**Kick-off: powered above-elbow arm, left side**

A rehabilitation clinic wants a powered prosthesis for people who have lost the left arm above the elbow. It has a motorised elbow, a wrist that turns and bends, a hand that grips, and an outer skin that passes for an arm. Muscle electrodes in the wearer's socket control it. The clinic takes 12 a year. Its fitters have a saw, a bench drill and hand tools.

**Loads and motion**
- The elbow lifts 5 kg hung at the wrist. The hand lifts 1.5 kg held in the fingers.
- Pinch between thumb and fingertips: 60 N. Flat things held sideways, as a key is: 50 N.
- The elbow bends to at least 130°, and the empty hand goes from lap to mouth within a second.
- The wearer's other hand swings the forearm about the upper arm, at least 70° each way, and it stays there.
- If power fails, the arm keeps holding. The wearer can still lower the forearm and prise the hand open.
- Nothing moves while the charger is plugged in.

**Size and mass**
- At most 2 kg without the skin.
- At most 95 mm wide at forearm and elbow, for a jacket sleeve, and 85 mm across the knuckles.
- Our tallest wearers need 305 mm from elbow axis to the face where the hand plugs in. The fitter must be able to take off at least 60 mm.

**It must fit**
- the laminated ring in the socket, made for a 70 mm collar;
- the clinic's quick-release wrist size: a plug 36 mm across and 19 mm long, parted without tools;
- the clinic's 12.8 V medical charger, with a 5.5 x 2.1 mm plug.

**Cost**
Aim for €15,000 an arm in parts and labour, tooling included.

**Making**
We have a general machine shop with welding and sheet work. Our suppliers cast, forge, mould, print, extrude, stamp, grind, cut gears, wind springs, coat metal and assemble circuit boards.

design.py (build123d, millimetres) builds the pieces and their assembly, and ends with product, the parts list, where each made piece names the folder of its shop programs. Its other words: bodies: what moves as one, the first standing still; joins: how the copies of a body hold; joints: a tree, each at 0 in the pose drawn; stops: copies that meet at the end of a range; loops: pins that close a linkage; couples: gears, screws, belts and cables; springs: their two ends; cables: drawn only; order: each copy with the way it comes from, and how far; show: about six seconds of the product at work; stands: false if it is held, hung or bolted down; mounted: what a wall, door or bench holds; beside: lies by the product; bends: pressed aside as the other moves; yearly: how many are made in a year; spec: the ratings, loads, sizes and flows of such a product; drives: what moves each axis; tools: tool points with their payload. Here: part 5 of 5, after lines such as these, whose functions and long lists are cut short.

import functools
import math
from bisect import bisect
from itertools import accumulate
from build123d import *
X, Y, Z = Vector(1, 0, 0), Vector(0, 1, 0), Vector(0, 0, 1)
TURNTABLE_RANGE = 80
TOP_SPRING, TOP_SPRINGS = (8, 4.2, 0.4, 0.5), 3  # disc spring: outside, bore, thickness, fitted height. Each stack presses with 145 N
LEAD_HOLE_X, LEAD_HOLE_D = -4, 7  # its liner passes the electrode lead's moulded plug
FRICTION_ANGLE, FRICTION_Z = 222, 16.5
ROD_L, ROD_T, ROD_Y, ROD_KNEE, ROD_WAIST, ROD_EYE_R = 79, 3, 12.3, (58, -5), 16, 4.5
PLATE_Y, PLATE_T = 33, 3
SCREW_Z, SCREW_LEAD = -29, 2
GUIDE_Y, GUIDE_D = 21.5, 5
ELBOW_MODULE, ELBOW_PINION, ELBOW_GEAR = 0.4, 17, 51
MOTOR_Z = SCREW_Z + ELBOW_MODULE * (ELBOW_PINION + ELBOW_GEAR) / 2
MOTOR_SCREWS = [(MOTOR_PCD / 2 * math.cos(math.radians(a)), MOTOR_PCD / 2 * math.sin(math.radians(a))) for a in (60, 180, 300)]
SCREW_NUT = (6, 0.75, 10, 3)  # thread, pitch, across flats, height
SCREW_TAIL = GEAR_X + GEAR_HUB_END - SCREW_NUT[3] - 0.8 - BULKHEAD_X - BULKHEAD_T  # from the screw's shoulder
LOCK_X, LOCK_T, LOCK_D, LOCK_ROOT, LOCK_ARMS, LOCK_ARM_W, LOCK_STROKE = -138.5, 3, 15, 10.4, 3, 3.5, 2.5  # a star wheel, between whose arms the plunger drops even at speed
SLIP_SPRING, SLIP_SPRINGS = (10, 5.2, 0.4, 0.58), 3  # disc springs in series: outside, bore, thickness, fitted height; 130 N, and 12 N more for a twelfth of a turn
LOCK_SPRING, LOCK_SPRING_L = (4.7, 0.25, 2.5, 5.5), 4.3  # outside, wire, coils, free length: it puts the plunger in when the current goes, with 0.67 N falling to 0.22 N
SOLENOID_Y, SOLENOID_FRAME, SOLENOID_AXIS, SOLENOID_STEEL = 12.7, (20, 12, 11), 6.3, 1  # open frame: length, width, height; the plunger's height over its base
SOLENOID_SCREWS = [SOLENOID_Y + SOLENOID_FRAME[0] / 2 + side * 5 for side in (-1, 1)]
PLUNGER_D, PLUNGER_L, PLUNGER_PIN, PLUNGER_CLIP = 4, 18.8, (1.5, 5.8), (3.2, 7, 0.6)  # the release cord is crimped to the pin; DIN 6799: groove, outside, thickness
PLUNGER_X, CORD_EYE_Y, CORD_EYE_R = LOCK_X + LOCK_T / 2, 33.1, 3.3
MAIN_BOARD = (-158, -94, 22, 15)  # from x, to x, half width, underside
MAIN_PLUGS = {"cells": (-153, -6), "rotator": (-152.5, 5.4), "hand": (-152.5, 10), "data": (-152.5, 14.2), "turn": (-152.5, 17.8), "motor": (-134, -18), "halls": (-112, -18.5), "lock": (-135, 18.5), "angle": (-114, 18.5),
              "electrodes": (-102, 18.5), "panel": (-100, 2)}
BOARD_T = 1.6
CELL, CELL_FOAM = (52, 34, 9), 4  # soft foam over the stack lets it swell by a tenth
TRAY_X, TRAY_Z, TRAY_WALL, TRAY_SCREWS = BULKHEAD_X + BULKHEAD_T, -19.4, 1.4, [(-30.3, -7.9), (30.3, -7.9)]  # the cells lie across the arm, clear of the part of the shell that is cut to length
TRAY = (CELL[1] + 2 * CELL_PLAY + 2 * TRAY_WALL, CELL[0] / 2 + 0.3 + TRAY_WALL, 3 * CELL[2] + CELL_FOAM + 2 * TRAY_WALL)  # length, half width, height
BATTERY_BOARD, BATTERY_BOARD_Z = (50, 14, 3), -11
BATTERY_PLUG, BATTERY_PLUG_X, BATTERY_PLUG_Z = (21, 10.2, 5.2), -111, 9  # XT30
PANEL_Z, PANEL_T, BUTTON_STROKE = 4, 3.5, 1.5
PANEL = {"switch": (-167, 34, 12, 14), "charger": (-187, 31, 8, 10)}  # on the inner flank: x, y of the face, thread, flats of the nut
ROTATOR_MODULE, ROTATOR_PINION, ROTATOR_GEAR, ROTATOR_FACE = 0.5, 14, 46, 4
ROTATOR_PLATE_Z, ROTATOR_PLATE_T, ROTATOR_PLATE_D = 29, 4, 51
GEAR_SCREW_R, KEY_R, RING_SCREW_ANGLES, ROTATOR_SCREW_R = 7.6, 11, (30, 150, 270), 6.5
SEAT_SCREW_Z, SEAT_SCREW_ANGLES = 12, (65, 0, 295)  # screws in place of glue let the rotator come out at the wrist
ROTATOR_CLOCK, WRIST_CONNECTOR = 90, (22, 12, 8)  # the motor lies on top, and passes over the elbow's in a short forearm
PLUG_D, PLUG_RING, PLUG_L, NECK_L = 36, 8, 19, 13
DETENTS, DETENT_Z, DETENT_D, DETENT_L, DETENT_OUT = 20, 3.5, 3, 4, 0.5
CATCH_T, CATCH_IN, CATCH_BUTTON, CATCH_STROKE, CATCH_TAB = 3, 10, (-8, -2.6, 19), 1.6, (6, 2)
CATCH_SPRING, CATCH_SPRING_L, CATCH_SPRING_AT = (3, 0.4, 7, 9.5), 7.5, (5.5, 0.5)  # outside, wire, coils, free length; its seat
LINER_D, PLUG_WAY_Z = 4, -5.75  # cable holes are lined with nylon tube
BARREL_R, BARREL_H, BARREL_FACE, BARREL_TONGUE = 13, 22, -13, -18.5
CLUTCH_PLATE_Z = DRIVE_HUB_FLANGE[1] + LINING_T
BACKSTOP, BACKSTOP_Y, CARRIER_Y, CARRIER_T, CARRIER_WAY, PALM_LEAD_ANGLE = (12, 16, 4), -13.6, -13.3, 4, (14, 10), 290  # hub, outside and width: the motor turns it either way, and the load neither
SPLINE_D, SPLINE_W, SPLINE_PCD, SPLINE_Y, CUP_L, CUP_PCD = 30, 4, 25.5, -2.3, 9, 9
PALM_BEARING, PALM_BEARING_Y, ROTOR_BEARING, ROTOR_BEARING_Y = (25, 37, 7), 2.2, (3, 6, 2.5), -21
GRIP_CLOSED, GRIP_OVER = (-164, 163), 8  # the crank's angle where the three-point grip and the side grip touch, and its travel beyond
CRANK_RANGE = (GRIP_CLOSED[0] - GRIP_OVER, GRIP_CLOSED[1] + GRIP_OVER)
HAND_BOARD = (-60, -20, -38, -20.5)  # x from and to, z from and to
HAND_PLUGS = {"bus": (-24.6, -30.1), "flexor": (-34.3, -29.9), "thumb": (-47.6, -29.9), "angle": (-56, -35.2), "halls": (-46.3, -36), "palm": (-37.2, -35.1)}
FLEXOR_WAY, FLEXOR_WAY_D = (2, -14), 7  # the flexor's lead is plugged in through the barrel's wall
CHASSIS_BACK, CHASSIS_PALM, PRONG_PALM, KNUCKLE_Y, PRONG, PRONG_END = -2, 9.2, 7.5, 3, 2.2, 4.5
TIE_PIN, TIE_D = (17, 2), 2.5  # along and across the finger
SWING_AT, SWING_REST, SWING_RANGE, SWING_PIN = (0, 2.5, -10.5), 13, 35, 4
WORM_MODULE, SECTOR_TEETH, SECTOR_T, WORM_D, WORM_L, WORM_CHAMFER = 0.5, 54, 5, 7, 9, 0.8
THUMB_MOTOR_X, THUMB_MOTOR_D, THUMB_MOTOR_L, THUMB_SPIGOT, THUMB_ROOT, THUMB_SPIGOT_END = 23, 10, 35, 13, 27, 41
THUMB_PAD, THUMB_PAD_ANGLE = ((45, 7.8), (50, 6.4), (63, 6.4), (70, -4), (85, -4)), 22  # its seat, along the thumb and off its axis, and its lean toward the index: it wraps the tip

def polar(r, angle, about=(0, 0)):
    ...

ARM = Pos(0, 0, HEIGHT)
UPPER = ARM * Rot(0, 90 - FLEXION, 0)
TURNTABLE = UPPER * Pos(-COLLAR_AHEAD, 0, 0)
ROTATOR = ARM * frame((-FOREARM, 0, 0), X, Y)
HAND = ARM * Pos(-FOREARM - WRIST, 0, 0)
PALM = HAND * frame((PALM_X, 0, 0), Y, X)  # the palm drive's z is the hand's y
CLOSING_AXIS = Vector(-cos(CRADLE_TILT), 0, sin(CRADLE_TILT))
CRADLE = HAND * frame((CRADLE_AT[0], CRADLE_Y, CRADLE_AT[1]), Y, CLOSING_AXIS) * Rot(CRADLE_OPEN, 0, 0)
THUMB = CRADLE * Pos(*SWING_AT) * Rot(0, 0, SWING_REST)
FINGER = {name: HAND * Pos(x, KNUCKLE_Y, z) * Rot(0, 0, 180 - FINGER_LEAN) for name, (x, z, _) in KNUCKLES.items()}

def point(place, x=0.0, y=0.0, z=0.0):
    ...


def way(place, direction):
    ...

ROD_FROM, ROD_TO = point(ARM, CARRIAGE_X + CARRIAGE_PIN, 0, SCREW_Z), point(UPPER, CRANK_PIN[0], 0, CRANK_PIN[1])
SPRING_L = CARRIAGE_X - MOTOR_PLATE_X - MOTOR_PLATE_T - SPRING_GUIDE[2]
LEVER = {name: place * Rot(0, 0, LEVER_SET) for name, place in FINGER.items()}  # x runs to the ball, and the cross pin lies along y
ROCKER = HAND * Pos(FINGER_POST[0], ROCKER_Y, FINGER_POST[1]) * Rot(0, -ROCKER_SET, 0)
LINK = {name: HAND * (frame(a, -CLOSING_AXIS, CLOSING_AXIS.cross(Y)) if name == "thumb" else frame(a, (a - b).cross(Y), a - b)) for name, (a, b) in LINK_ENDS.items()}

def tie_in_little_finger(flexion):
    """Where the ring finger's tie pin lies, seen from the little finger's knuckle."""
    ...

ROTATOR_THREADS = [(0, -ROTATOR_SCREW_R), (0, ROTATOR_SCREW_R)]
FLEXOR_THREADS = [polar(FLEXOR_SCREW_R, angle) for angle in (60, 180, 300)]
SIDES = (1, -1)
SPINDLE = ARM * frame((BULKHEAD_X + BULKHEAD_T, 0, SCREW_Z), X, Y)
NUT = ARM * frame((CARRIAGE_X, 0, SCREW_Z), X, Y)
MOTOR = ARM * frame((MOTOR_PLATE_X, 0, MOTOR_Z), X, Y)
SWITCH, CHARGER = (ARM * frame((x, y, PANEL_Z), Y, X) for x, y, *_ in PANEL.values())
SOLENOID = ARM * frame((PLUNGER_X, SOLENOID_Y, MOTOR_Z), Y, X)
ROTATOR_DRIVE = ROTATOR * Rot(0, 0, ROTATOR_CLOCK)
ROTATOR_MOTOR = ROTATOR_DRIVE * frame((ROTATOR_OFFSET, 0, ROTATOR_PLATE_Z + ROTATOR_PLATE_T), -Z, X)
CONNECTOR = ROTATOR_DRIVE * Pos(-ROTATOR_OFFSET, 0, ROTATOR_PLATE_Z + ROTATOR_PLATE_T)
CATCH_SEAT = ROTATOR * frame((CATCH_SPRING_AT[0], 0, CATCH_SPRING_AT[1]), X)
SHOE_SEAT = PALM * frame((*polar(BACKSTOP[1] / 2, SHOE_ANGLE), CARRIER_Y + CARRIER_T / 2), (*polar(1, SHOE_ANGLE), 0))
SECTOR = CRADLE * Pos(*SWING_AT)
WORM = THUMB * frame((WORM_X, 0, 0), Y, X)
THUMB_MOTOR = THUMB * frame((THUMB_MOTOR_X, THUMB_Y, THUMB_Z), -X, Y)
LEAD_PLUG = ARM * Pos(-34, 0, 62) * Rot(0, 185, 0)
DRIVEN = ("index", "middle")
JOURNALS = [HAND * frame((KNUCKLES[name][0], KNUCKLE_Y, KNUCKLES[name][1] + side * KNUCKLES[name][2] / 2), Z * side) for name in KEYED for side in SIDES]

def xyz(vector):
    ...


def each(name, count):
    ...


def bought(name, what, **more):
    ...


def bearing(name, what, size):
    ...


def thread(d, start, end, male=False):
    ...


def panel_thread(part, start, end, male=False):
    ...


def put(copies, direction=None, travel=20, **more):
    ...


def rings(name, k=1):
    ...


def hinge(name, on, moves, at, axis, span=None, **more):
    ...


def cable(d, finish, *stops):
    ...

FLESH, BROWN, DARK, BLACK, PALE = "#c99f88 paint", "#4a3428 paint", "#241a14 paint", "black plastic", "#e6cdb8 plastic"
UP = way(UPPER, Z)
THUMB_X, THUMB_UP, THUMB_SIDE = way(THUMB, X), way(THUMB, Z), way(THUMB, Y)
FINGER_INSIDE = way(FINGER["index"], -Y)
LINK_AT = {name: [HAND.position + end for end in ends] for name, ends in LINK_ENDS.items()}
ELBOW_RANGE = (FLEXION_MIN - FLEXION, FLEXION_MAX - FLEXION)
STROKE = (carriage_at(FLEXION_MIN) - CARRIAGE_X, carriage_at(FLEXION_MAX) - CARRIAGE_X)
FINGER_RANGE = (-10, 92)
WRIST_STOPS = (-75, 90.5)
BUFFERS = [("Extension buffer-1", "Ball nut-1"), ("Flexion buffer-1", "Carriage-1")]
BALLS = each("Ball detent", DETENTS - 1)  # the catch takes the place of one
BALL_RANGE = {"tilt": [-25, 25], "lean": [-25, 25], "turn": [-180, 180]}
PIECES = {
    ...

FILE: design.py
    **bearing("Crank bearing", "thin section four-point ball bearing, 25 x 37 x 7", PALM_BEARING), **bearing("Rotor bearing", "ball bearing MR63, 3 x 6 x 2.5", ROTOR_BEARING),
    # Gear motors, flat motor, short reducer, back-stops, slip ring and pivot bearings are built to order in these sizes, and are drawn by their outsides
    **{name: {"bought": what, "finish": finish, "grams": grams, **({"threads": threads} if threads else {})} for what, parts in {
        "ball screw and nut 8 x 2, thread 72 long, 1.3 kN dynamic, 2.3 kN static": (("Ball screw", "steel", 30, [{**thread(6, (0, 0, -16), (0, 0, SCREW_TAIL), True), "pitch": SCREW_NUT[1]}]), ("Ball nut", "steel", 21, None)),
        "brushless outrunner motor 35 x 23, 11.1 V, 100 W, 0.11 N m, Hall sensors": (("Elbow stator", "aluminium", 44, [thread(3, (x, y, 0), (x, y, -4)) for x, y in MOTOR_SCREWS]), ("Elbow rotor", "blackened steel", 30, None)),
        "open frame pull solenoid 6 V, 3 W, frame 20 x 12 x 11, 1 N at 2.5 stroke, holds 4 N": (
            ("Lock solenoid", "zinc steel", 10.2, [thread(2, (-SOLENOID_AXIS, 0, y - SOLENOID_Y), (SOLENOID_STEEL - SOLENOID_AXIS, 0, y - SOLENOID_Y)) for y in SOLENOID_SCREWS]), ("Lock plunger", "steel", 2.1, None)),
        "brushless planetary gear motor 16 mm with driver and roller back-stop, 12 V, 110 rpm, 0.6 N m": (("Rotator motor", "steel", 44, [thread(2, (x, y, 0), (x, y, -4.5)) for x, y in ROTATOR_THREADS]), ("Rotator shaft", "steel", 1, None)),
        "flat outer-rotor gear motor 22 mm with cycloidal reducer, driver and roller back-stop, 12 V, 25 rpm, 2 N m": (("Flexor motor", "blackened steel", 68, [thread(2, (x, y, 0), (x, y, -4.5)) for x, y in FLEXOR_THREADS]), ("Flexor shaft", "steel", 2, None)),
        "planetary gear motor 10 mm with encoder, 12 V, 540 rpm, 0.02 N m": (("Thumb motor", "steel", 13, None), ("Thumb motor shaft", "steel", 0.4, None)),
        "coaxial slip ring 10 mm, 4 ways, 4 A, with plug": (("Slip ring", BLACK, 3, None), ("Slip ring rotor", "brass", 3, None)),
        "frameless torque motor 40 x 3, bore 17, 12 V, 0.035 N m, Hall sensors and thermistor": (("Palm stator", "copper", 27, None), ("Palm rotor", "steel", 9, None)),
        "two-way roller back-stop 16 x 4, 0.3 N m": (("Backstop ring", "steel", 2.8, None), ("Backstop hub", "steel", 3.6, None)),
        "lit latching push-button switch 12 mm, IP65, 0.1 A": (("Power switch", "steel", 5, [panel_thread("switch", 0, -11, True)]), ("Power button", BLACK, 0.5, None)),
        "strain wave reducer, short cup component set 8, 100 to 1, 2.4 N m": (("Circular spline", "steel", 11, None), ("Flexspline", "steel", 4, None), ("Wave generator", "steel", 8, [thread(2, (4.15, 0, -SPLINE_W - 1.55), (1.5, 0, -SPLINE_W - 1.55))])),
    }.items() for name, finish, grams, threads in parts},
    **bought("Coaxial socket", "coaxial socket 6 mm, 4 poles, 4 A", finish="brass", grams=1.5),
    **bought("Cell", "high-rate lithium polymer pouch cell 903450, 3.7 V, 1350 mAh, 15 C", finish="aluminium", grams=32),
    **bought("Cell foam", "self-adhesive pad of soft open-cell foam, 48 x 30 x 5", material="polyurethane foam", finish="black rubber", grams=0.3),
    **bought("Battery board", "3S lithium protection and balancing board with thermistor, 20 A", finish="green plastic", grams=4),
    **bought("Wrist connector", "keyed wire-to-wire plug and socket, 8 poles, 5 A", finish=BLACK, grams=2.5),
    **bought("Charging socket", "DC panel socket 5.5 x 2.1 with break contact, M8, 3 A", finish="steel", grams=3, threads=[panel_thread("charger", 0, -8, True)]),
    **bought("Dust cap", "silicone dust cap for a 5.5 mm DC socket", material="silicone", finish="black rubber"),
    **{name: {"bought": f"panel nut M{PANEL[part][2]} x 0.75, {PANEL[part][3]} across flats", "material": "brass", "finish": "steel", "threads": [panel_thread(part, 0, 2)]} for name, part in (("Switch nut", "switch"), ("Socket nut", "charger"))},
    **bought("Angle sensor", "magnetic angle sensor module 14 mm, 3.3 V, 12 bit", finish="green plastic", grams=0.5),
}

BODIES = {
    "collar": ["Collar-1", "Turntable bush-1", "Lower friction washer-1", "Upper friction washer-1", "Skin-1"],
    "elbow block": ["Turntable base-1", "Top plate-1", *each("Top spring", 3 * TOP_SPRINGS), *each("Top plate screw", 3), *each("Base screw", 4), "Friction screw-1", "Lead liner-1", "Crank block-1", "Elbow axle-1", "Crank pin-1", *each("Crank clip", 2), "Elbow housing-1",
                    "Elbow ball cap-1", *each("Ball cap screw", 2), "Sensor magnet-1"],
    "forearm": ["Angle sensor-1", *each("Axle bush", 2), "Inner side plate-1", "Outer side plate-1", *each("Side plate screw", 8), *each("Side plate dowel", 4), "Yoke-1", "Bulkhead-1", "Motor plate-1", *each("Frame spacer", 2),
                *each("Spacer screw", 2), *each("Guide rod", 2), *each("Balancer spring", 2), "Fixed bearing outer-1", "Floating bearing outer-1", "Elbow stator-1", *each("Elbow motor screw", 3), "Lock solenoid-1",
                *each("Solenoid screw", 2), "Main board-1", *each("Board spacer", 4), *each("Main board screw", 4), "Forearm shell-1", *each("Shell screw", 2), "Forearm insert-1", *each("Tongue screw", 4),
                "Lower cover-1", *each("Lower cover screw", 4), *each("Pivot cap", 2), "Cell tray-1", *each("Tray screw", 2), *each("Cell", 3), "Cell foam-1", "Wrist ring-1", *each("Rotator bearing outer", 2), "Rotator plate-1",
                *each("Ring screw", 3), "Rotator motor-1", *each("Rotator motor screw", 2), "Slip ring-1", "Pinion bush-1", *each("Seat screw", 3), "Battery plug-1", "Battery board-1", "Wrist connector-1",
                "Bearing retainer-1", *each("Retainer screw", 2), "Extension buffer-1", "Flexion buffer-1", *each("Spring guide", 2), "Lock spring-1", "Power switch-1", "Switch nut-1", "Charging socket-1", "Socket nut-1", "Dust cap-1"],
    "button": ["Power button-1"],
    "carriage": ["Carriage-1", *each("Guide bush", 2), *each("Carriage pin", 2), "Ball nut-1", *each("Nut screw", 4)],
    "inner rod": ["Push rod-1"],
    "outer rod": ["Push rod-2"],
    "spindle": ["Ball screw-1", "Fixed bearing inner-1", "Floating bearing inner-1", "Gear hub-1", "Screw gear-1", "Gear washer-1", "Gear spring-1", "Clutch nut-2", "Screw nut-1"],
    "elbow rotor": ["Elbow rotor-1", "Motor pinion-1", "Lock hub-1", "Lock collar-1", *each("Slip spring", SLIP_SPRINGS), "Slip nut-1"],
    "star wheel": ["Lock wheel-1"],
    "plunger": ["Lock plunger-1", "Plunger clip-1"],
    "rotator shaft": ["Rotator shaft-1", "Rotator pinion-1"],
    "wrist": ["Wrist socket-1", *each("Rotator bearing inner", 2), "Driving pin-1", "Lock disc-1", "Socket gear-1", *each("Socket gear screw", 3), "Slip ring rotor-1", "Wrist plug-1", *BALLS,
              "Plug nose-1", *each("Nose screw", 3), "Coaxial socket-1", "Wrist frame-1", *each("Plug screw", 4), "Clutch plate-1", *each("Drive hub screw", 2), "Wrist stub-1", "Angle sensor-2", "Upper wrist cover-1",
              "Lower wrist cover-1", *each("Wrist cover screw", 4), "Lower wrist bearing inner-1", "Plug liner-1", "Catch spring-1"],
    "flexor hub": ["Drive hub-1", "Flexor shaft-1", "Upper wrist bearing inner-1", *each("Clutch lining", 2), "Clutch washer-1", "Clutch spring-1", "Clutch nut-1"],
    "catch": ["Catch-1"],
    "palm": ["Palm chassis-1", "Wrist barrel-1", "Flexor motor-1", *each("Flexor screw", 3), "Sensor magnet-2", "Upper wrist bearing outer-1", "Lower wrist bearing outer-1", *each("Barrel screw", 3), "Motor can-1",
             *each("Can screw", 4), "Strap-1", "Sensor patch-1", "Palm stator-1", *each("Rotor bearing outer", 2), "Backstop carrier-1", "Slip shoe-1", "Shoe spring-1", "Shoe screw-1", "Circular spline-1", *each("Circular spline screw", 6),
             "Crank bearing outer-1", *each("Knuckle journal", len(JOURNALS)), "Little knuckle pin-1", "Cradle pin-1", "Hand board-1", *each("Hand board screw", 2), "Palm cover-1"],
    "backstop": ["Backstop ring-1"],
    "palm rotor": ["Rotor hub-1", "Palm rotor-1", "Rotor shaft-1", *each("Rotor bearing inner", 2), "Backstop hub-1", "Wave generator-1", "Wave generator screw-1"],
    "crank": ["Crank disc-1", "Crank bearing inner-1", "Crank magnet-1", "Flexspline-1", *each("Flexspline screw", 6), "Rocker bearing inner-1", "Thumb pivot ball-1"],
    "rocker": ["Rocker-1", "Rocker bearing outer-1", *each("Rocker pivot ball", 2), *each("Rocker pin", 2)],
    "index link": ["Index link-1", "Rocker pivot ring-1", "Pivot ring-1"],
    "middle link": ["Middle link-1", "Rocker pivot ring-2", "Pivot ring-2"],
    "thumb link": ["Thumb link-1", "Thumb pivot ring-1", "Pivot ring-3"],
    "fingers": ["Knuckle bar-1", *each("Cross pin", 3), "Index finger-1", "Index pad-1", "Finger lever-1", "Tie pin-1", "Pivot ball-1", "Pivot pin-1",
                "Middle finger-1", "Finger sleeve-1", "Finger lever-2", "Long tie pin-1", "Pivot ball-2", "Pivot pin-2", "Ring finger-1", "Ring pad-1", "Tie pin-2"],
    "little": ["Little finger-1", "Little pad-1"],
    "cradle": ["Thumb cradle-1", "Cradle ball pin-1", "Pivot ball-3", "Thumb sector-1", *each("Sector screw", 2), *each("Sector dowel", 2)],
    "thumb": ["Worm housing-1", "Swing pin-1", "Swing stop-1", "Thumb motor-1", "Thumb shell-1", "Thumb pad-1", "Gear lid-1", "Gear lid screw-1", "Thumb strip-1"],
    "worm": ["Thumb worm-1", "Worm shaft-1", "Helical gear-1"],
    "thumb rotor": ["Thumb motor shaft-1", "Thumb pinion-1"],
}

PRESSED = {
    "Collar-1": ["Turntable bush-1"], "Crank block-1": ["Elbow axle-1", "Crank pin-1"], "Inner side plate-1": ["Axle bush-1"], "Outer side plate-1": ["Axle bush-2"],
    "Yoke-1": each("Guide rod", 2), "Bulkhead-1": ["Fixed bearing outer-1", *each("Side plate dowel", 4)], "Carriage-1": [*each("Guide bush", 2), *each("Carriage pin", 2)],
    "Ball screw-1": ["Fixed bearing inner-1", "Floating bearing inner-1", "Gear hub-1"], "Charging socket-1": ["Dust cap-1"],
    "Wrist ring-1": each("Rotator bearing outer", 2), "Wrist socket-1": [*each("Rotator bearing inner", 2), "Driving pin-1"],
    "Wrist plug-1": BALLS, "Plug nose-1": ["Coaxial socket-1"], "Drive hub-1": ["Upper wrist bearing inner-1"],
    "Wrist barrel-1": ["Lower wrist bearing outer-1"], "Rotor shaft-1": [*each("Rotor bearing inner", 2), "Rotor hub-1", "Backstop hub-1"],
    "Palm chassis-1": ["Crank bearing outer-1", *each("Knuckle journal", len(JOURNALS)), "Little knuckle pin-1", "Cradle pin-1"],
    "Crank disc-1": ["Crank bearing inner-1", "Rocker bearing inner-1", "Thumb pivot ball-1"], "Rocker-1": ["Rocker bearing outer-1", *each("Rocker pin", 2)],
    "Index link-1": ["Rocker pivot ring-1", "Pivot ring-1"], "Middle link-1": ["Rocker pivot ring-2", "Pivot ring-2"], "Thumb link-1": ["Thumb pivot ring-1", "Pivot ring-3"],
    "Finger lever-1": ["Tie pin-1", "Pivot pin-1", "Cross pin-1"], "Finger lever-2": ["Long tie pin-1", "Pivot pin-2", "Cross pin-2"],
    "Rotator plate-1": ["Pinion bush-1"], "Worm housing-1": ["Swing pin-1", "Swing stop-1"], "Thumb sector-1": each("Sector dowel", 2),
    "Middle finger-1": ["Finger sleeve-1"],  # the sleeve is stretched on
    "Cradle ball pin-1": ["Thumb cradle-1", "Pivot ball-3"], "Worm shaft-1": ["Thumb worm-1", "Helical gear-1"],
}
GLUED = [("Sensor magnet-1", "Elbow axle-1"), ("Angle sensor-1", "Pivot cap-1"), ("Pivot cap-1", "Inner side plate-1"), ("Pivot cap-2", "Outer side plate-1"), ("Elbow housing-1", "Turntable base-1"),
         ("Cell-1", "Cell tray-1"), ("Cell-2", "Cell-1"), ("Cell-3", "Cell-2"), ("Cell foam-1", "Cell-3"), ("Battery plug-1", "Cell tray-1"), ("Battery board-1", "Cell tray-1"), ("Wrist connector-1", "Rotator plate-1"),
         ("Extension buffer-1", "Bearing retainer-1"), ("Flexion buffer-1", "Yoke-1"), ("Sensor magnet-2", "Flexor motor-1"), ("Angle sensor-2", "Wrist stub-1"),
         ("Upper wrist bearing outer-1", "Wrist barrel-1"), ("Drive hub-1", "Flexor shaft-1"), ("Wrist stub-1", "Wrist frame-1"), ("Wrist stub-1", "Lower wrist bearing inner-1"),
         ("Palm stator-1", "Motor can-1"), ("Palm rotor-1", "Rotor hub-1"), *[(name, "Motor can-1") for name in (*each("Rotor bearing outer", 2), "Backstop carrier-1", "Strap-1", "Sensor patch-1")], ("Crank magnet-1", "Crank disc-1"),
         ("Motor pinion-1", "Elbow rotor-1"), ("Lock hub-1", "Elbow rotor-1"), ("Rotator pinion-1", "Rotator shaft-1"), ("Slip ring-1", "Rotator plate-1"), ("Slip ring rotor-1", "Wrist socket-1"),
         ("Tie pin-1", "Index finger-1"), ("Long tie pin-1", "Middle finger-1"), ("Tie pin-2", "Ring finger-1"), ("Cross pin-3", "Ring finger-1"), ("Finger lever-1", "Index finger-1"), ("Finger lever-2", "Middle finger-1"),
         *[(f"{name} pad-1", f"{name} finger-1") for name in ("Index", "Ring", "Little")], ("Thumb pad-1", "Thumb shell-1"),
         ("Thumb pinion-1", "Thumb motor shaft-1"), ("Thumb motor-1", "Worm housing-1"), ("Thumb shell-1", "Worm housing-1"), ("Thumb strip-1", "Gear lid-1"), ("Lead liner-1", "Turntable base-1"), ("Plug liner-1", "Wrist plug-1")]

JOINTS = [
    # The disc springs clamp the collar's web between the two washers, which hold 5.5 N m and slip beyond; the friction screw adds to that
    hinge("turntable", "collar", "elbow block", TURNTABLE.position, UP, (-TURNTABLE_RANGE, TURNTABLE_RANGE), holds_by=["Upper friction washer-1", "Top plate-1"]),
    hinge("elbow", "elbow block", "forearm", ARM.position, Y, ELBOW_RANGE, after={"lock": LOCK_STROKE}),
    {"name": "carriage", "type": "slide", "on": "forearm", "moves": "carriage", "at": xyz(NUT.position), "axis": xyz(X), "range": [round(s, 1) for s in STROKE]},
    hinge("inner rod", "carriage", "inner rod", ROD_FROM + Y * (ROD_Y + ROD_T / 2), Y, (-16, 12)),
    hinge("outer rod", "carriage", "outer rod", ROD_FROM - Y * (ROD_Y + ROD_T / 2), Y, (-16, 12)),
    hinge("spindle", "forearm", "spindle", SPINDLE.position, X),
    hinge("elbow rotor", "forearm", "elbow rotor", MOTOR.position, X),
    hinge("slip", "elbow rotor", "star wheel", MOTOR.position, X, holds_by=["Lock collar-1", "Lock wheel-1"], after={"lock": LOCK_STROKE}),
    {"name": "lock", "type": "slide", "on": "forearm", "moves": "plunger", "at": xyz(SOLENOID.position), "axis": xyz(Y), "range": [0, LOCK_STROKE]},
    {"name": "button", "type": "slide", "on": "forearm", "moves": "button", "at": xyz(SWITCH.position), "axis": xyz(-Y), "range": [0, BUTTON_STROKE], "holds_by": ["Power switch-1", "Power button-1"]},
    hinge("wrist rotation", "forearm", "wrist", ROTATOR.position, X),
    hinge("rotator shaft", "forearm", "rotator shaft", ROTATOR_MOTOR.position, X),
    {"name": "catch", "type": "slide", "on": "wrist", "moves": "catch", "at": xyz(CATCH_SEAT.position), "axis": xyz(-Y), "range": [0, CATCH_STROKE]},
    hinge("wrist slip", "wrist", "flexor hub", point(HAND, z=CLUTCH_PLATE_Z), -Z, WRIST_STOPS, holds_by=["Clutch lining-2", "Clutch plate-1"]),  # under overload the hand folds onto the frame
    hinge("wrist flexion", "flexor hub", "palm", HAND.position, -Z, (-60, 90)),
    hinge("grip", "palm", "crank", PALM.position, Y, CRANK_RANGE),  # the three-point end needs the thumb swung out
    hinge("palm rotor", "palm", "palm rotor", PALM.position, Y),
    hinge("grip slip", "palm", "backstop", point(PALM, z=CARRIER_Y + CARRIER_T / 2), Y, holds_by=["Slip shoe-1", "Backstop ring-1"]),
    hinge("rocker", "crank", "rocker", ROCKER.position, Y),
    hinge("fingers", "palm", "fingers", FINGER["index"].position, -Z, FINGER_RANGE),
    hinge("little", "palm", "little", FINGER["little"].position, -Z, FINGER_RANGE),
    *[{"name": f"{name} link", "type": "ball", "on": "rocker", "moves": f"{name} link", "at": xyz(LINK_AT[name][0]), "axis": xyz(Y), "range": BALL_RANGE} for name in DRIVEN],
    hinge("thumb closing", "palm", "cradle", CRADLE.position, CLOSING_AXIS, (-15, 83)),
    {"name": "thumb link", "type": "ball", "on": "cradle", "moves": "thumb link", "at": xyz(LINK_AT["thumb"][1]), "axis": xyz((LINK_AT["thumb"][0] - LINK_AT["thumb"][1]).normalized()),
     "range": {"tilt": [-90, 90], "lean": [-25, 25], "turn": [-15, 15]}},  # it tilts about the cradle's ball pin
    hinge("thumb swing", "cradle", "thumb", SECTOR.position, THUMB_UP, (0, SWING_RANGE)),
    hinge("worm", "thumb", "worm", WORM.position, THUMB_SIDE),
    hinge("thumb rotor", "thumb", "thumb rotor", THUMB_MOTOR.position, THUMB_X),
]

LOOPS = [
    *[{"between": [name, "elbow block"], "at": xyz(ROD_TO + Y * side * (ROD_Y + ROD_T / 2)), "axis": xyz(Y)} for name, side in (("inner rod", 1), ("outer rod", -1))],
    *[{"type": "ball", "between": [f"{name} link", "fingers"], "at": xyz(LINK_AT[name][1]), "axis": xyz(Z)} for name in DRIVEN],
    {"type": "ball", "between": ["thumb link", "crank"], "at": xyz(LINK_AT["thumb"][0]), "axis": xyz(Y)},
    {"type": "slot", "between": ["little", "fingers"], "at": xyz(point(FINGER["ring"], *TIE_PIN, -11)), "axis": xyz(Z), "along": xyz(way(FINGER["little"], Vector(tie_in_little_finger(0)).normalized()))},
]

COUPLES = [
    {"follows": "spindle", "drive": "carriage", "ratio": -360 / SCREW_LEAD, "between": ["Ball screw-1", "Ball nut-1"], "unit": True},
    {"follows": "elbow rotor", "drive": "spindle", "ratio": -ELBOW_GEAR / ELBOW_PINION, "between": ["Motor pinion-1", "Screw gear-1"]},
    {"follows": "rotator shaft", "drive": "wrist rotation", "ratio": -ROTATOR_GEAR / ROTATOR_PINION, "between": ["Rotator pinion-1", "Socket gear-1"]},
    {"follows": "palm rotor", "drive": "grip", "ratio": -100, "between": ["Wave generator-1", "Flexspline-1"], "unit": True},
    {"follows": "worm", "drive": "thumb swing", "ratio": SECTOR_TEETH, "between": ["Thumb worm-1", "Thumb sector-1"]},
    {"follows": "thumb rotor", "drive": "worm", "ratio": -1, "between": ["Thumb pinion-1", "Helical gear-1"]},
]

DRIVES = [
    {"joint": "elbow", "by": ["Elbow stator-1", "Elbow rotor-1"], "rated": 19, "peak": 26, "speed": 260, "brake": True},  # the brake is the spring-loaded plunger in its star wheel
    # The motor first takes the load off the plunger; the coil then pulls with 0.64 A for 0.2 s, and holds with 0.25 A
    {"joint": "lock", "by": ["Lock solenoid-1", "Lock plunger-1"], "rated": 1, "peak": 1.4, "speed": 100},
    # The brakes of wrist and grip are their back-stops: they hold with the motor off
    {"joint": "wrist rotation", "by": ["Rotator motor-1", "Rotator shaft-1"], "rated": 1.8, "peak": 2.6, "speed": 200, "brake": True},
    {"joint": "wrist flexion", "by": ["Flexor motor-1", "Flexor shaft-1"], "rated": 2, "peak": 3, "speed": 150, "brake": True},
    {"joint": "grip", "by": ["Palm stator-1", "Palm rotor-1"], "rated": 2.4, "peak": 4.8, "speed": 180, "brake": True},  # the current is cut at 70 N of three-point grip and 60 N of side grip
    {"joint": "thumb swing", "by": ["Thumb motor-1", "Thumb motor shaft-1"], "rated": 0.25, "peak": 0.5, "speed": 60, "brake": True},  # the brake is the self-locking worm
]


def cell_tab(k, side, heading):
    return "forearm", ARM, (TRAY_X + TRAY[0] / 2 + 7 * side, -CELL[0] / 2, TRAY_Z + TRAY_WALL + (k + 0.5) * CELL[2]), heading


def battery_board(side, up, heading):
    return "forearm", ARM, (TRAY_X + TRAY[0] + 2.2, side * BATTERY_BOARD[0] / 2, BATTERY_BOARD_Z + up), heading


def battery_plug(end, pole):
    return "forearm", ARM, (BATTERY_PLUG_X + end * BATTERY_PLUG[0], TRAY[1] + BATTERY_PLUG[2] / 2, BATTERY_PLUG_Z + 2.5 * pole), -X


def wrist_connector(side, heading):
    return "forearm", CONNECTOR, (0, side * WRIST_CONNECTOR[0] / 2, WRIST_CONNECTOR[2] / 2), heading


def main_plug(name, lead_from, high=4.0):
    return "forearm", ARM, (*MAIN_PLUGS[name], MAIN_BOARD[3] + BOARD_T + high), (*lead_from, -1)


def main_pads(name, lead_from, aside=0.0):
    """These leads come from below, and are soldered in before the board is screwed down."""
    x, y = MAIN_PLUGS[name]
    return "forearm", ARM, (x, y + aside, MAIN_BOARD[3]), (*lead_from, 1)


def hand_plug(name, high=5.0):
    x, z = HAND_PLUGS[name]
    return "palm", HAND, (x, CHASSIS_PALM + BOARD_T + high, z), (-1, -1.4, 0)


def in_forearm(*stops):
    return [("forearm", ARM, *stop) for stop in stops]


def in_palm(*stops):
    return [("palm", HAND, *stop) for stop in stops]


def into_the_ball(y):
    return [("forearm", ARM, (-66, y + 2, -17), (1, -0.1, -0.3)), ("forearm", ARM, (-43, y, -20), X), ("elbow block", UPPER, (-13, y, -8), (0.5, 0, 1))]


# Supply rails
#   11.1 V, 14 A peak: three cells in series, through the battery board (20 A; it balances them, and has a thermistor between two), the keyed battery plug, the main board's 15 A fuse
#     and its power transistor. The button switches that, and so cuts every drive; the charger's plug breaks the button's circuit, so nothing moves while it is in. 16 AWG leads.
#   12.8 V, 1 A: a medical charger, through the charging socket, a 2 A fuse and a diode.
#   11.1 V, 3.5 A peak: the hand's bus, through a 4 A fuse, the wrist connector and the slip ring, with two data wires. 22 AWG.
#   11.1 V, 1.2 A peak: the rotator, through a 2 A fuse and the wrist connector. 22 AWG.
#   3.3 V, 0.15 A: a step-down converter on each board, for the controller, Hall sensors, angle sensors, encoder and electrodes.
# Loads
#   Elbow motor, 9 A, and 12 A for a second, while wrist and hand rest on their back-stops: three-phase bridge and shunt on the main board, motor lead. Its Hall sensors: Hall lead.
#   Lock solenoid, 12 ohm, 0.64 A to pull and 0.25 A while the elbow moves, down to a pack of 9 V: current-limited bridge on the main board, lock lead. The release cord pulls its plunger by hand, and the spring puts it back.
#   Rotator motor: its own driver, rotator lead. Elbow angle sensor and electrodes: inputs of the main board. Button, its lamp and the charging socket: panel lead.
#   Flexor motor, 1.2 A peak: its own driver, flexor lead from the hand board. Wrist angle sensor: input of the hand board. The crank's magnet is read on the hand board itself.
#   Palm motor, 2 A peak, with Hall sensors and thermistor: three-phase bridge and shunt on the hand board. Thumb motor, 0.3 A, and its encoder: bridge with a current limit on the hand board, two leads.
CABLES = [
    cable(5, DARK, ("collar", LEAD_PLUG, (0, 0, 0), X), ("collar", LEAD_PLUG, (5, 0, -1.5), X), ("collar", LEAD_PLUG, (9, 0, 2), (0.5, 0, 1))),  # the electrode lead's moulded plug
    cable(1.8, PALE, ("collar", LEAD_PLUG, (0, 0, 0), -X), ("collar", ARM, (-12, 0, 59), (1, 0, -0.15)), ("elbow block", TURNTABLE, (LEAD_HOLE_X, 0, 34), -Z), ("elbow block", TURNTABLE, (LEAD_HOLE_X, 0, 13), -Z),
          ("elbow block", TURNTABLE, (LEAD_HOLE_X, 6, 6.8), Y), ("elbow block", TURNTABLE, (LEAD_HOLE_X, 12, 6.8), Y), *[(name, place, at, -Vector(heading)) for name, place, at, heading in into_the_ball(19)[::-1]],
          *in_forearm(((-75.5, 23, 2), (-0.2, 0.1, 1)), ((-84, 23, 19), (-1, -0.1, 0.7)), ((-95, 20, 23.5), -X)), main_plug("electrodes", (-1, -0.2))),
    # The release cord runs in a thin liner from its eye to the ball
    cable(1, PALE, ("plunger", SOLENOID, (0, 0, LOCK_ROOT / 2 + 0.2 + PLUNGER_L + PLUNGER_PIN[1] - SOLENOID_Y), Z),
          *[("forearm", ARM, (PLUNGER_X, *polar(CORD_EYE_R, angle, (CORD_EYE_Y, MOTOR_Z + CORD_EYE_R))), (0, *polar(1, angle + 90))) for angle in (-90, 0, 90)],
          *in_forearm(((-136, 29.5, -2), (0.2, 0, 1)), ((-128, 29.5, 6.2), X), ((-117, 29.5, 5.8), (1, 0.1, -0.3)), ((-105, 30.5, -1.5), (1, 0, -0.6)), ((-82, 30, -12), (1, -0.2, -0.3))), *into_the_ball(21),
          ("elbow block", UPPER, (-7, 21, 7.3), X), ("elbow block", UPPER, (2, 22, 7.3), (1, 0.4, 0)),
          ("elbow block", TURNTABLE, (*polar(29, 60), 5.5), (*polar(1, 60), 0)), ("elbow block", TURNTABLE, (*polar(38, 60), 5.5), (*polar(1, 60), 0)), ("elbow block", ARM, (38, 36, 26), (1, 0, -0.1)),
          ("elbow block", ARM, (64, 36, 19), (1, 0, -0.35))),
    # The cells' links, their two end leads, the two balancing taps and the thermistor
    *[cable(1.6, "red rubber", cell_tab(k, side, -Y), ("forearm", ARM, Vector(cell_tab(k, side, Y)[2]) + (0, -CELL[2] / 2, CELL[2] / 2), Z), cell_tab(k + 1, side, Y)) for k, side in ((0, -1), (1, 1))],
    cable(1.6, "red rubber", cell_tab(2, -1, -Y), *in_forearm(((-98, -32.5, 11), X), ((-83, -32, 3), (0.6, 0, -1))), battery_board(-1, 5, Y)),
    cable(1.6, "black rubber", cell_tab(0, 1, -Y), *in_forearm(((-85.5, -31.6, -14.5), X)), battery_board(-1, -5, Y)),
    *[cable(0.8, "white rubber", cell_tab(1, side, (1, -1, 0)), *in_forearm(((-85, -30, up - 8), (1, 0, -0.3))), battery_board(-1, up, Y)) for side, up in ((-1, -1.5), (1, 1.5))],
    cable(0.8, "grey rubber", cell_tab(0.5, 0, -Y), *in_forearm(((-86, -29, -9), (1, 0, -0.2))), battery_board(-1, 0, Y)),
    cable(2, "red rubber", battery_board(1, 4, Y), *in_forearm(((-79, 31, 0), Z)), battery_plug(1, -1)),
    cable(2, "black rubber", battery_board(1, -4, Y), *in_forearm(((-76, 31, -7), (0.2, 0, 1)), ((-79, 31, 7), (-0.7, 0, 1))), battery_plug(1, 1)),
    cable(2, "red rubber", battery_plug(0, -1), *in_forearm(((-125, 25, 8), (-1, -0.8, 0)), ((-135, 12, 8), (-0.7, -1, 0)), ((-146, 0, 8), (-1, -0.6, 0))), main_pads("cells", (-0.3, -0.1), 3)),
    cable(2, "black rubber", battery_plug(0, 1), *in_forearm(((-125, 25, 11), (-1, -0.8, 0)), ((-133, 10, 10), (-0.5, -1, 0)), ((-145, -6, 8), (-1, -0.6, 0))), main_pads("cells", (-0.3, -0.1), -3)),
    cable(3, "black rubber", ("forearm", MOTOR, (*polar(16.5, 115), -3), (*polar(1, 115), 0)), *in_forearm(((-144, -12, 9.5), (1, -0.4, 0.3))), main_pads("motor", (0.8, -0.6))),
    cable(1.6, "grey rubber", ("forearm", MOTOR, (*polar(16.5, 135), -3), (*polar(1, 135), 0)), *in_forearm(((-150, -22.5, 8), (0.1, -0.6, 1)), ((-138, -25, 17.5), (1, 0, 0.3)), ((-120, -22, 22.5), (1, 0.4, 0))), main_plug("halls", (1, 0.4))),
    cable(1.4, "black rubber", ("forearm", SOLENOID, (1, -4.2, 4), -Y), *in_forearm(((-135, 17.5, 1), (0.1, 0.3, 1)), ((-134, 23.5, 9), (0, 0.3, 1)), ((-135, 24.6, 15.5), Z)), main_plug("lock", (0, -6))),

    cable(1.4, "grey rubber", *in_forearm(((-7, PLATE_Y + PLATE_T + 3.2, 0), -X), ((-18, 37.3, 0), -X), ((-60, 37.2, 0), -X), ((-90, 36, 9), (-1, -0.1, 0.6)), ((-108, 26, 21), (-1, -1, 0.4))), main_plug("angle", (-1, -1.4))),
    cable(2.2, "black rubber", ("forearm", SWITCH, (0, 0, -17), -Z), *in_forearm(((-164, 9.5, 12), (0.4, 0, 1)), ((-152, 10, 20.5), X), ((-112, 7, 25.5), (1, -0.2, 0.1))), main_plug("panel", (1.2, -0.5), 6.5)),
    cable(1.8, "black rubber", ("forearm", CHARGER, (0, 0, -13), -Z), *in_forearm(((-178, 11, 10), (1, 0, 0.6)), ((-160, 11, 19.5), (1, 0, 0.3)), ((-152, 11.5, 20.5), X))),
    cable(2.2, "black rubber", ("forearm", ROTATOR_MOTOR, (0, 0, -40), -Z), *in_forearm(((-223, -7, 9), (0, -0.8, -1)), ((-236, -17, -1), (-1, -0.2, -0.3)), ((-261, -19.5, -11), (-1, 0, -0.4))), wrist_connector(1, -Y)),
    cable(2.6, "black rubber", ("forearm", ROTATOR, (0, 0, ROTATOR_PLATE_Z + 18), Z), *in_forearm(((-249, -9, -4), (0, -1, -0.5)), ((-259, -19.5, -12), (-1, 0, -0.4))), wrist_connector(1, -Y)),
    # These two leads have 80 mm to spare, so that the rotator is plugged in before it goes into the shell; the loops are left out
    *[cable(d, "black rubber", wrist_connector(-1, -Y), *in_forearm(((-259, 19.5, z - 12), (1, 0, 0.2)), ((-200, 8, z), (1, -0.1, 0.2)), ((-162, MAIN_PLUGS[name][1], 7.5), (1, 0, 0.1))), main_pads(name, (0.4, 0)))
      for name, d, z in (("rotator", 2.2, 0), ("hand", 2.6, -2))],
    # The bus lead is drawn through its liner from the board's end, and then soldered to the coaxial socket
    cable(2.6, "black rubber", ("wrist", ROTATOR, (0, 0, PLUG_L - 9.2), -Z), ("wrist", ROTATOR, (0, 1.5, 1), -Z), ("wrist", ROTATOR, (0, -4.5, PLUG_WAY_Z), -Y), ("wrist", ROTATOR, (0, -18, PLUG_WAY_Z), -Y),
          ("wrist", HAND, (17, -1, -28), -X), ("wrist", HAND, (2, -1, -28), -X), *in_palm(((-10.5, 6.5, -28.1), (-1, 1, 0)), ((HAND_BOARD[1], CHASSIS_PALM + BOARD_T + 1.4, HAND_PLUGS["bus"][1]), -X))),
    cable(1.4, "grey rubber", ("wrist", HAND, (3, 1.5, -BARREL_H), -Z), ("wrist", HAND, (-1, 1.8, -28), -X),
          *in_palm(((-10, 9, -28.1), (-0.6, 1, 0)), ((-22, 20, -33), (-1, 0.4, -0.2)), ((-47, 22.5, -33), -X)), hand_plug("angle")),
    cable(2.2, "black rubber", *in_palm(((-10.6, *FLEXOR_WAY), -X), ((-18, 3, -21), (0, 0.3, -1)), ((-16, 11, -27), (0, 1, -0.3)), ((-25, 19.5, -29.5), -X)), hand_plug("flexor")),
    # The palm motor's two leads and the thumb's lie in open notches, and pass round the board's edge
    cable(2.4, "black rubber", *in_palm(((-32.6, -14.2, -12.5), (0.1, 1, -0.3)), ((-30, -7.6, -19.5), (0.3, 0.05, -1)), ((-25, -3.5, -32), (1, 1, -0.6)), ((-16.5, 10, -35), Y), ((-28, 21.5, -35), -X)), hand_plug("palm", 7)),
    cable(1.4, "grey rubber", *in_palm(((-34.5, -14.2, -14), (0.1, 1, -0.2)), ((-31.3, -7.8, -20), (0.1, 0.2, -1)), ((-27, -5, -32), (1, 1, -0.6)), ((-14.5, 10, -33.5), Y), ((-28, 23, -32.5), -X), ((-40, 22, -33), (-1, -0.3, -0.2))),
          hand_plug("halls")),
    # The thumb's leads go round the worm housing beside its lid, out of the way of the forearm's rim
    *[cable(1.2, PALE, ("thumb", THUMB_MOTOR, (3, side * 0.7, -THUMB_MOTOR_L - 1.4), X), ("thumb", THUMB_MOTOR, (7.7, side * 0.7, -30), Z), ("thumb", THUMB_MOTOR, (7.7, side * 0.7, -4), Z),
            ("thumb", THUMB_MOTOR, (7.8, 5 + side * 0.5, 3 - side * 0.5), (0, 1, 0.8)), ("thumb", THUMB_MOTOR, (7.2, 11 + side * 0.7, 10), (-0.3, 0.3, 1)), ("thumb", HAND, (-21, 4, 55 + side), (0, -1, -0.6)),
            *in_palm(((-33, -8, 48 + side), (-1, -0.3, 0)), ((-44 - side, -11, 38), (0.1, 0, -1)), ((-38.7 - 0.7 * side, -7.6, 24), -Z), ((-28, -7.6, 15.5 + 0.8 * side), (1, 0, -0.7)), ((-19.5 + 0.7 * side, -7.6, 0), -Z),
                     ((-26.5, -7.6 + 0.7 * side, -15), (-0.5, 0, -1)), ((-27.5, -4.5 + 0.7 * side, -25), (0.2, 0.3, -1)), ((-17, 8, -30.5 + 0.7 * side), (0.2, 1, 0)), ((-26, 22, -29.5 + 0.7 * side), -X), ((-40, 21.5, -29.5 + 0.7 * side), (-1, -0.2, 0))),
            hand_plug("thumb")) for side in SIDES],
]

ORDER = [
    {"group": "collar", "steps": [put("Collar-1"), put("Turntable bush-1", -UP)]},
    {"group": "slip hub", "steps": [put("Lock hub-1"), put("Lock wheel-1", -X), put("Lock collar-1", -X), *[put(name, -X) for name in each("Slip spring", SLIP_SPRINGS)], put("Slip nut-1", -X)]},
    {"group": "screw gear", "steps": [put("Gear hub-1"), *[put(name, -X) for name in ("Screw gear-1", "Gear washer-1", "Gear spring-1", "Clutch nut-2")]]},
    {"group": "lock", "steps": [put(["Lock solenoid-1", "Lock plunger-1"]), put("Lock spring-1", -Y), put("Plunger clip-1", Z)]},
    {"group": "motor", "steps": [put("Motor plate-1"), put("@lock", X), put(each("Solenoid screw", 2), -X), put(["Elbow stator-1", "Elbow rotor-1"], -X, 25), put(each("Elbow motor screw", 3), X), put("@slip hub", X), put("Motor pinion-1", X)]},
    {"group": "yoke", "steps": [put("Yoke-1"), put("Flexion buffer-1", -X)]},
    {"group": "bulkhead", "steps": [put("Bulkhead-1"), put(each("Side plate dowel", 4)[:2], Y), put(each("Side plate dowel", 4)[2:], -Y), put(rings("Fixed bearing"), X),
                                    put("Bearing retainer-1", X), put(each("Retainer screw", 2), X), put("Extension buffer-1", X)]},
    {"group": "cells", "steps": [put("Cell-1"), put("Cell-2", Z), put("Cell-3", Z), put("Cell foam-1", Z)]},
    {"group": "battery", "steps": [put("Cell tray-1"), put("@cells", -Y, 58), put("Battery board-1", X), put("Battery plug-1", Y)]},
    {"group": "drive", "steps": [
        put("Carriage-1"), put(each("Guide bush", 2), -X), put(each("Push rod", 2), X), put("Carriage pin-1", Y), put("Carriage pin-2", -Y), put(["Ball screw-1", "Ball nut-1"], -X, 60), put(each("Nut screw", 4), -X),
        put(rings("Floating bearing"), X, 10), put("@yoke", path=[[8, 0, 0], [0, 0, -40]]), put(each("Guide rod", 2), -X, 62), put(each("Balancer spring", 2), -X, 65), put(each("Spring guide", 2), -X, 45), put("@bulkhead", -X, 35),
        put("@screw gear", -X), put("Screw nut-1", -X), put(each("Frame spacer", 2), Z), put("@motor", -X, 25), put(each("Spacer screw", 2), -X, 30), put("@battery", Z, 40), put(each("Tray screw", 2), X),
        put(each("Board spacer", 4), Z), put("Main board-1", Z), put(each("Main board screw", 4), Z)]},
    {"group": "inner plate", "steps": [put("Inner side plate-1"), put("Axle bush-1", -Y)]}, {"group": "outer plate", "steps": [put("Outer side plate-1"), put("Axle bush-2", Y)]},
    {"group": "shell", "steps": [put("Forearm shell-1"), put("Switch nut-1", path=[[0, -8, 0], [0, -10, 12], [170, 0, 0]]), put(["Power switch-1", "Power button-1"], Y), put("Charging socket-1", Y), put("Socket nut-1", -Y, 12), put("Dust cap-1", Y)]},
    {"group": "cap", "steps": [put("Pivot cap-1"), put("Angle sensor-1", -Y)]},
    # The front bearing is pressed onto the socket, and then by its outer ring into the wrist ring. The rear one is pressed by both its rings, while socket and wrist ring stand on one anvil
    {"group": "socket", "steps": [put("Wrist socket-1"), put("Driving pin-1", X), put(rings("Rotator bearing", 1), X, 30)]},
    {"group": "rotator plate", "steps": [put("Rotator plate-1"), put("Pinion bush-1", -X), put(["Rotator motor-1", "Rotator shaft-1"], X), put(each("Rotator motor screw", 2), -X), put("Rotator pinion-1", -X),
                                         put(["Slip ring-1", "Slip ring rotor-1"], X, 25), put("Wrist connector-1", X)]},
    {"group": "rotator", "steps": [put("Wrist ring-1"), put("@socket", -X, 30), put(rings("Rotator bearing", 2), X), put("Lock disc-1", X), put("Socket gear-1", X),
                                   put(each("Socket gear screw", 3), -X, 30), put("@rotator plate", X, 25), *[put(name, way(ROTATOR_DRIVE, polar(1, angle))) for name, angle in zip(each("Ring screw", 3), RING_SCREW_ANGLES)]]},
    {"group": "arm", "steps": [
        put("Crank block-1"), put("Elbow axle-1", Y, 55), put("Sensor magnet-1", Y), put("Elbow housing-1", UP), put("Turntable base-1", UP), put(each("Base screw", 4), UP), put("Lower friction washer-1", UP),
        put("@collar", UP), put("Upper friction washer-1", UP), put("Top plate-1", UP), *[put(each("Top spring", 3 * k + 3)[-3:], UP) for k in range(TOP_SPRINGS)], put(each("Top plate screw", 3), UP),
        put("Lead liner-1", UP, 25), put("Friction screw-1", way(TURNTABLE, polar(1, FRICTION_ANGLE))),
        put("@drive", -X, 50), put("Crank pin-1", Y, 55), put(each("Crank clip", 2), -UP), put("Elbow ball cap-1", path=[xyz(UP * -1), [0, 0, -45]]), put(each("Ball cap screw", 2), -UP, 35),
        put("@inner plate", Y), put("@outer plate", -Y), put(each("Side plate screw", 8)[:4], Y), put(each("Side plate screw", 8)[4:], -Y),
        put("@shell", -X, 170), put(each("Shell screw", 2), -X, 170), put("Forearm insert-1", path=[[8.5, 0, 0], [0, 0, 90]]), put(each("Tongue screw", 4)[:2], Y), put(each("Tongue screw", 4)[2:], -Y),
        put("Lower cover-1", -Z, 30), put(each("Lower cover screw", 4), -Z), put("@cap", Y), put("Pivot cap-2", -Y),
        put("@rotator", -X, 80), *[put(name, way(ROTATOR, polar(1, angle))) for name, angle in zip(each("Seat screw", 3), SEAT_SCREW_ANGLES)]]},
    # All that is tight on the rotor's shaft is pressed on before the bearings are glued into the can
    {"group": "backstop", "steps": [put("Backstop carrier-1"), put(["Backstop ring-1", "Backstop hub-1"], -Y), *[put(name, way(SHOE_SEAT, Z)) for name in ("Slip shoe-1", "Shoe spring-1", "Shoe screw-1")]]},
    {"group": "palm rotor", "steps": [put("Rotor shaft-1"), put(rings("Rotor bearing", 2), -Y), put(rings("Rotor bearing", 1), -Y), put("Rotor hub-1", Y), put("Palm rotor-1", -Y), put("@backstop", Y),
                                      put("Wave generator-1", Y), put("Wave generator screw-1", X)]},
    {"group": "palm motor", "steps": [put("Motor can-1"), put("Palm stator-1", Y), put("@palm rotor", Y), put("Strap-1", -Y), put("Sensor patch-1", -Y)]},
    {"group": "crank", "steps": [put("Crank disc-1"), put("Crank magnet-1", -Y)]},
    {"group": "rocker", "steps": [put("Rocker-1"), put(rings("Rocker bearing"), Y)]},
    *[{"group": f"{name} link", "steps": [put(f"{name.title()} link-1"), put([f"{near} ring-{k}", f"{near} ball-{k}"], way(LINK[name], Y)), put([f"Pivot ring-{far}", f"Pivot ball-{far}"], way(LINK[name], -Z))]}
      for name, near, k, far in (("index", "Rocker pivot", 1, 1), ("middle", "Rocker pivot", 2, 2), ("thumb", "Thumb pivot", 1, 3))],
    *[{"group": f"{name} lever", "steps": [put(f"Finger lever-{k}"), put(f"@{name} link", way(LEVER[name], X)), put(f"Pivot pin-{k}", -Z)]} for k, name in enumerate(DRIVEN, 1)],
    {"group": "index", "steps": [put("Index finger-1"), put("Index pad-1", FINGER_INSIDE), put("@index lever", FINGER_INSIDE), put("Tie pin-1", -Z)]},
    {"group": "ring", "steps": [put("Ring finger-1"), put("Ring pad-1", FINGER_INSIDE), put("Tie pin-2", -Z)]},
    {"group": "little", "steps": [put("Little finger-1"), put("Little pad-1", FINGER_INSIDE)]},
    {"group": "fingers", "steps": [put("Middle finger-1"), put("Finger sleeve-1", in_place="threaded"), put("@middle lever", FINGER_INSIDE), put("Long tie pin-1", -Z, 25), put("@ring", -Z), put("@little", -Z)]},
    {"group": "sector", "steps": [put("Thumb sector-1"), put(each("Sector dowel", 2), THUMB_UP)]},
    {"group": "thumb", "steps": [put("Worm housing-1"), put("Thumb worm-1", -THUMB_UP), put("Helical gear-1", -THUMB_UP), put("Worm shaft-1", -THUMB_SIDE, 35), put("Thumb pinion-1", THUMB_UP),
                                 put(["Thumb motor-1", "Thumb motor shaft-1"], THUMB_X, 30), put("@sector", -THUMB_X, 25), put("Swing pin-1", -THUMB_UP), put("Swing stop-1", -THUMB_UP), put("Gear lid-1", -THUMB_UP),
                                 put("Gear lid screw-1", -THUMB_UP), put("Thumb strip-1", -THUMB_UP), put("Thumb shell-1", THUMB_X, 40), put("Thumb pad-1", way(THUMB, (0, *polar(1, 90 + THUMB_PAD_ANGLE))))]},
    {"group": "cradle", "steps": [put("Thumb cradle-1"), put("@thumb", -THUMB_UP), *[put(name, -THUMB_UP) for name in each("Sector screw", 2)]]},
    {"group": "plug", "steps": [put("Wrist plug-1"), *[put(name, way(ROTATOR, polar(1, 360 * k / DETENTS)), 6) for k, name in enumerate(BALLS, 1)], put("Catch spring-1", Y), put("Catch-1", Y), put("Plug nose-1", X),
                                put(each("Nose screw", 3), X), put("Coaxial socket-1", X), put("Plug liner-1", -Z), put("Wrist frame-1", -X), put(each("Plug screw", 4), -X, 30)]},
    {"group": "stub", "steps": [put("Wrist stub-1"), put("Angle sensor-2", -Z)]},
    {"group": "clutch", "steps": [put("Drive hub-1"), put(rings("Upper wrist bearing"), -Z), *[put(name, Z) for name in ("Clutch lining-1", "Clutch plate-1", "Clutch lining-2", "Clutch washer-1", "Clutch spring-1", "Clutch nut-1")]]},
    {"group": "wrist", "steps": [
        put("Wrist barrel-1"), put(["Flexor motor-1", "Flexor shaft-1"], -Z, 50), put(each("Flexor screw", 3), Z), put("Sensor magnet-2", -Z), put(rings("Lower wrist bearing"), -Z),
        put("@plug", X, 30), put("@clutch", Z), put(each("Drive hub screw", 2), Z), put("@stub", -Z), put("Upper wrist cover-1", Z), put("Lower wrist cover-1", -Z),
        put(each("Wrist cover screw", 4)[:2], Z), put(each("Wrist cover screw", 4)[2:], -Z)]},
    # The knuckle's bushes are drawn in from inside each fork by a bolt
    put("Palm chassis-1"), *[put(name, way(place, -Z), 4) for name, place in zip(each("Knuckle journal", len(JOURNALS)), JOURNALS)],
    put(rings("Crank bearing"), Y), put("@crank", Y), put("Flexspline-1", -Y), put(each("Flexspline screw", 6), -Y), put("Circular spline-1", -Y), put(each("Circular spline screw", 6), -Y),
    put("@palm motor", -Y), put(each("Can screw", 4), -Y), put("@rocker", Y), put("@thumb link", Y), put("@cradle", -THUMB_UP, 30), put("Cradle pin-1", CLOSING_AXIS, 30), put("Cradle ball pin-1", CLOSING_AXIS),
    put("@fingers", -X, 40), put("@index", -X, 45), put("Knuckle bar-1", Z, 65), put(each("Cross pin", 3), path=[xyz(way(LEVER["index"], -Y) * 13), [0, 25, 0]]), put("Little knuckle pin-1", -Z), put(each("Rocker pin", 2), Y),
    put("@wrist", X, 10), put(each("Barrel screw", 3), Y), put("Hand board-1", Y), put("Palm cover-1", Y), put(each("Hand board screw", 2), Y),
    put("@arm", X, 25, aside={"Catch-1": xyz(-Y * CATCH_STROKE)}), put("Skin-1", Z),
]
SHOW_AXES = ("lock", "turntable", "elbow", "wrist rotation", "wrist flexion", "thumb swing", "grip")
THREE_POINT_GRIP, SIDE_GRIP = (SWING_RANGE, GRIP_CLOSED[0]), (0, GRIP_CLOSED[1])
SHOW = [(LOCK_STROKE, 0, 0, 0, 0, 0, 0, 0.1), (LOCK_STROKE, 15, 6, 70, -35, SWING_RANGE, 0, 0.9), (LOCK_STROKE, 15, 6, 70, -35, *THREE_POINT_GRIP, 1), (LOCK_STROKE, 35, 72, -45, 55, *THREE_POINT_GRIP, 1.3),
        (LOCK_STROKE, 20, 20, -110, 0, *THREE_POINT_GRIP, 0.9), (LOCK_STROKE, 0, 0, 0, 0, 0, 0, 1), (0, 0, 0, 0, 0, 0, 0, 0.1), (0, 0, 0, 0, 0, *SIDE_GRIP, 1), (0, 0, 0, 0, 0, 0, 0, 1)]

product = {
    "name": "Powered above-elbow prosthesis with silicone skin",
    "yearly": 12,
    "pieces": PIECES,
    "bodies": BODIES,
    "joins": [*[[name, seat, "press"] for seat, names in PRESSED.items() for name in names], *[[a, b, "glue"] for a, b in GLUED], *[[name, "Wrist socket-1", "snap"] for name in BALLS]],
    "joints": JOINTS,
    "stops": [*[{"joint": "turntable", "at": side * TURNTABLE_RANGE, "between": ["Collar-1", "Top plate-1"]} for side in SIDES],
              *[{"joint": "elbow", "at": at, "between": list(pair)} for at, pair in zip(ELBOW_RANGE, BUFFERS)],
              *[{"joint": "wrist slip", "at": at, "between": ["Wrist barrel-1", "Wrist frame-1"]} for at in WRIST_STOPS],
              *[{"joint": "catch", "at": at, "between": ["Catch-1", "Plug nose-1"]} for at in (0, CATCH_STROKE)],
              *[{"joint": "thumb swing", "at": at, "between": ["Swing stop-1", "Thumb sector-1"]} for at in (0, SWING_RANGE)]],
    "bends": [list(pair) for pair in BUFFERS],
    "loops": LOOPS,
    "couples": COUPLES,
    "springs": [*[{"copy": f"Balancer spring-{k + 1}", "from": ["forearm", xyz(point(NUT, side * GUIDE_Y, 0, -SPRING_L))], "to": ["carriage", xyz(point(NUT, side * GUIDE_Y))]} for k, side in enumerate(SIDES)],
                {"copy": "Lock spring-1", "from": ["forearm", xyz(SOLENOID.position)], "to": ["plunger", xyz(point(SOLENOID, z=-LOCK_SPRING_L))]},
                {"copy": "Catch spring-1", "from": ["wrist", xyz(CATCH_SEAT.position)], "to": ["catch", xyz(point(CATCH_SEAT, z=CATCH_SPRING_L))]}],
    "drives": DRIVES,
    "tools": [{"on": "Wrist socket-1", "at": xyz(ROTATOR.position), "payload_kg": 5}],  # the elbow's rating, at the wrist face
    "cables": CABLES,
    "order": ORDER,
    "show": [{"move": {**dict(zip(SHOW_AXES, pose)), "wrist slip": 0}, "seconds": seconds} for *pose, seconds in SHOW],
    "stands": False,
    "mounted": ["Collar-1"],  # in the wearer's socket
    "beside": ["Skin-1"],
    "spec": {"grams": 1810, "volts": 11.1,  # an estimate, without the skin beside it: elbow and forearm 1000, rotator 150, wrist 240, hand 420
             "loads": [{"on": "Palm chassis-1", "newtons": 15, "way": xyz(down), "at": xyz(point(HAND, -80, 45, 10))} for down in (-Z, -Y)]},
}
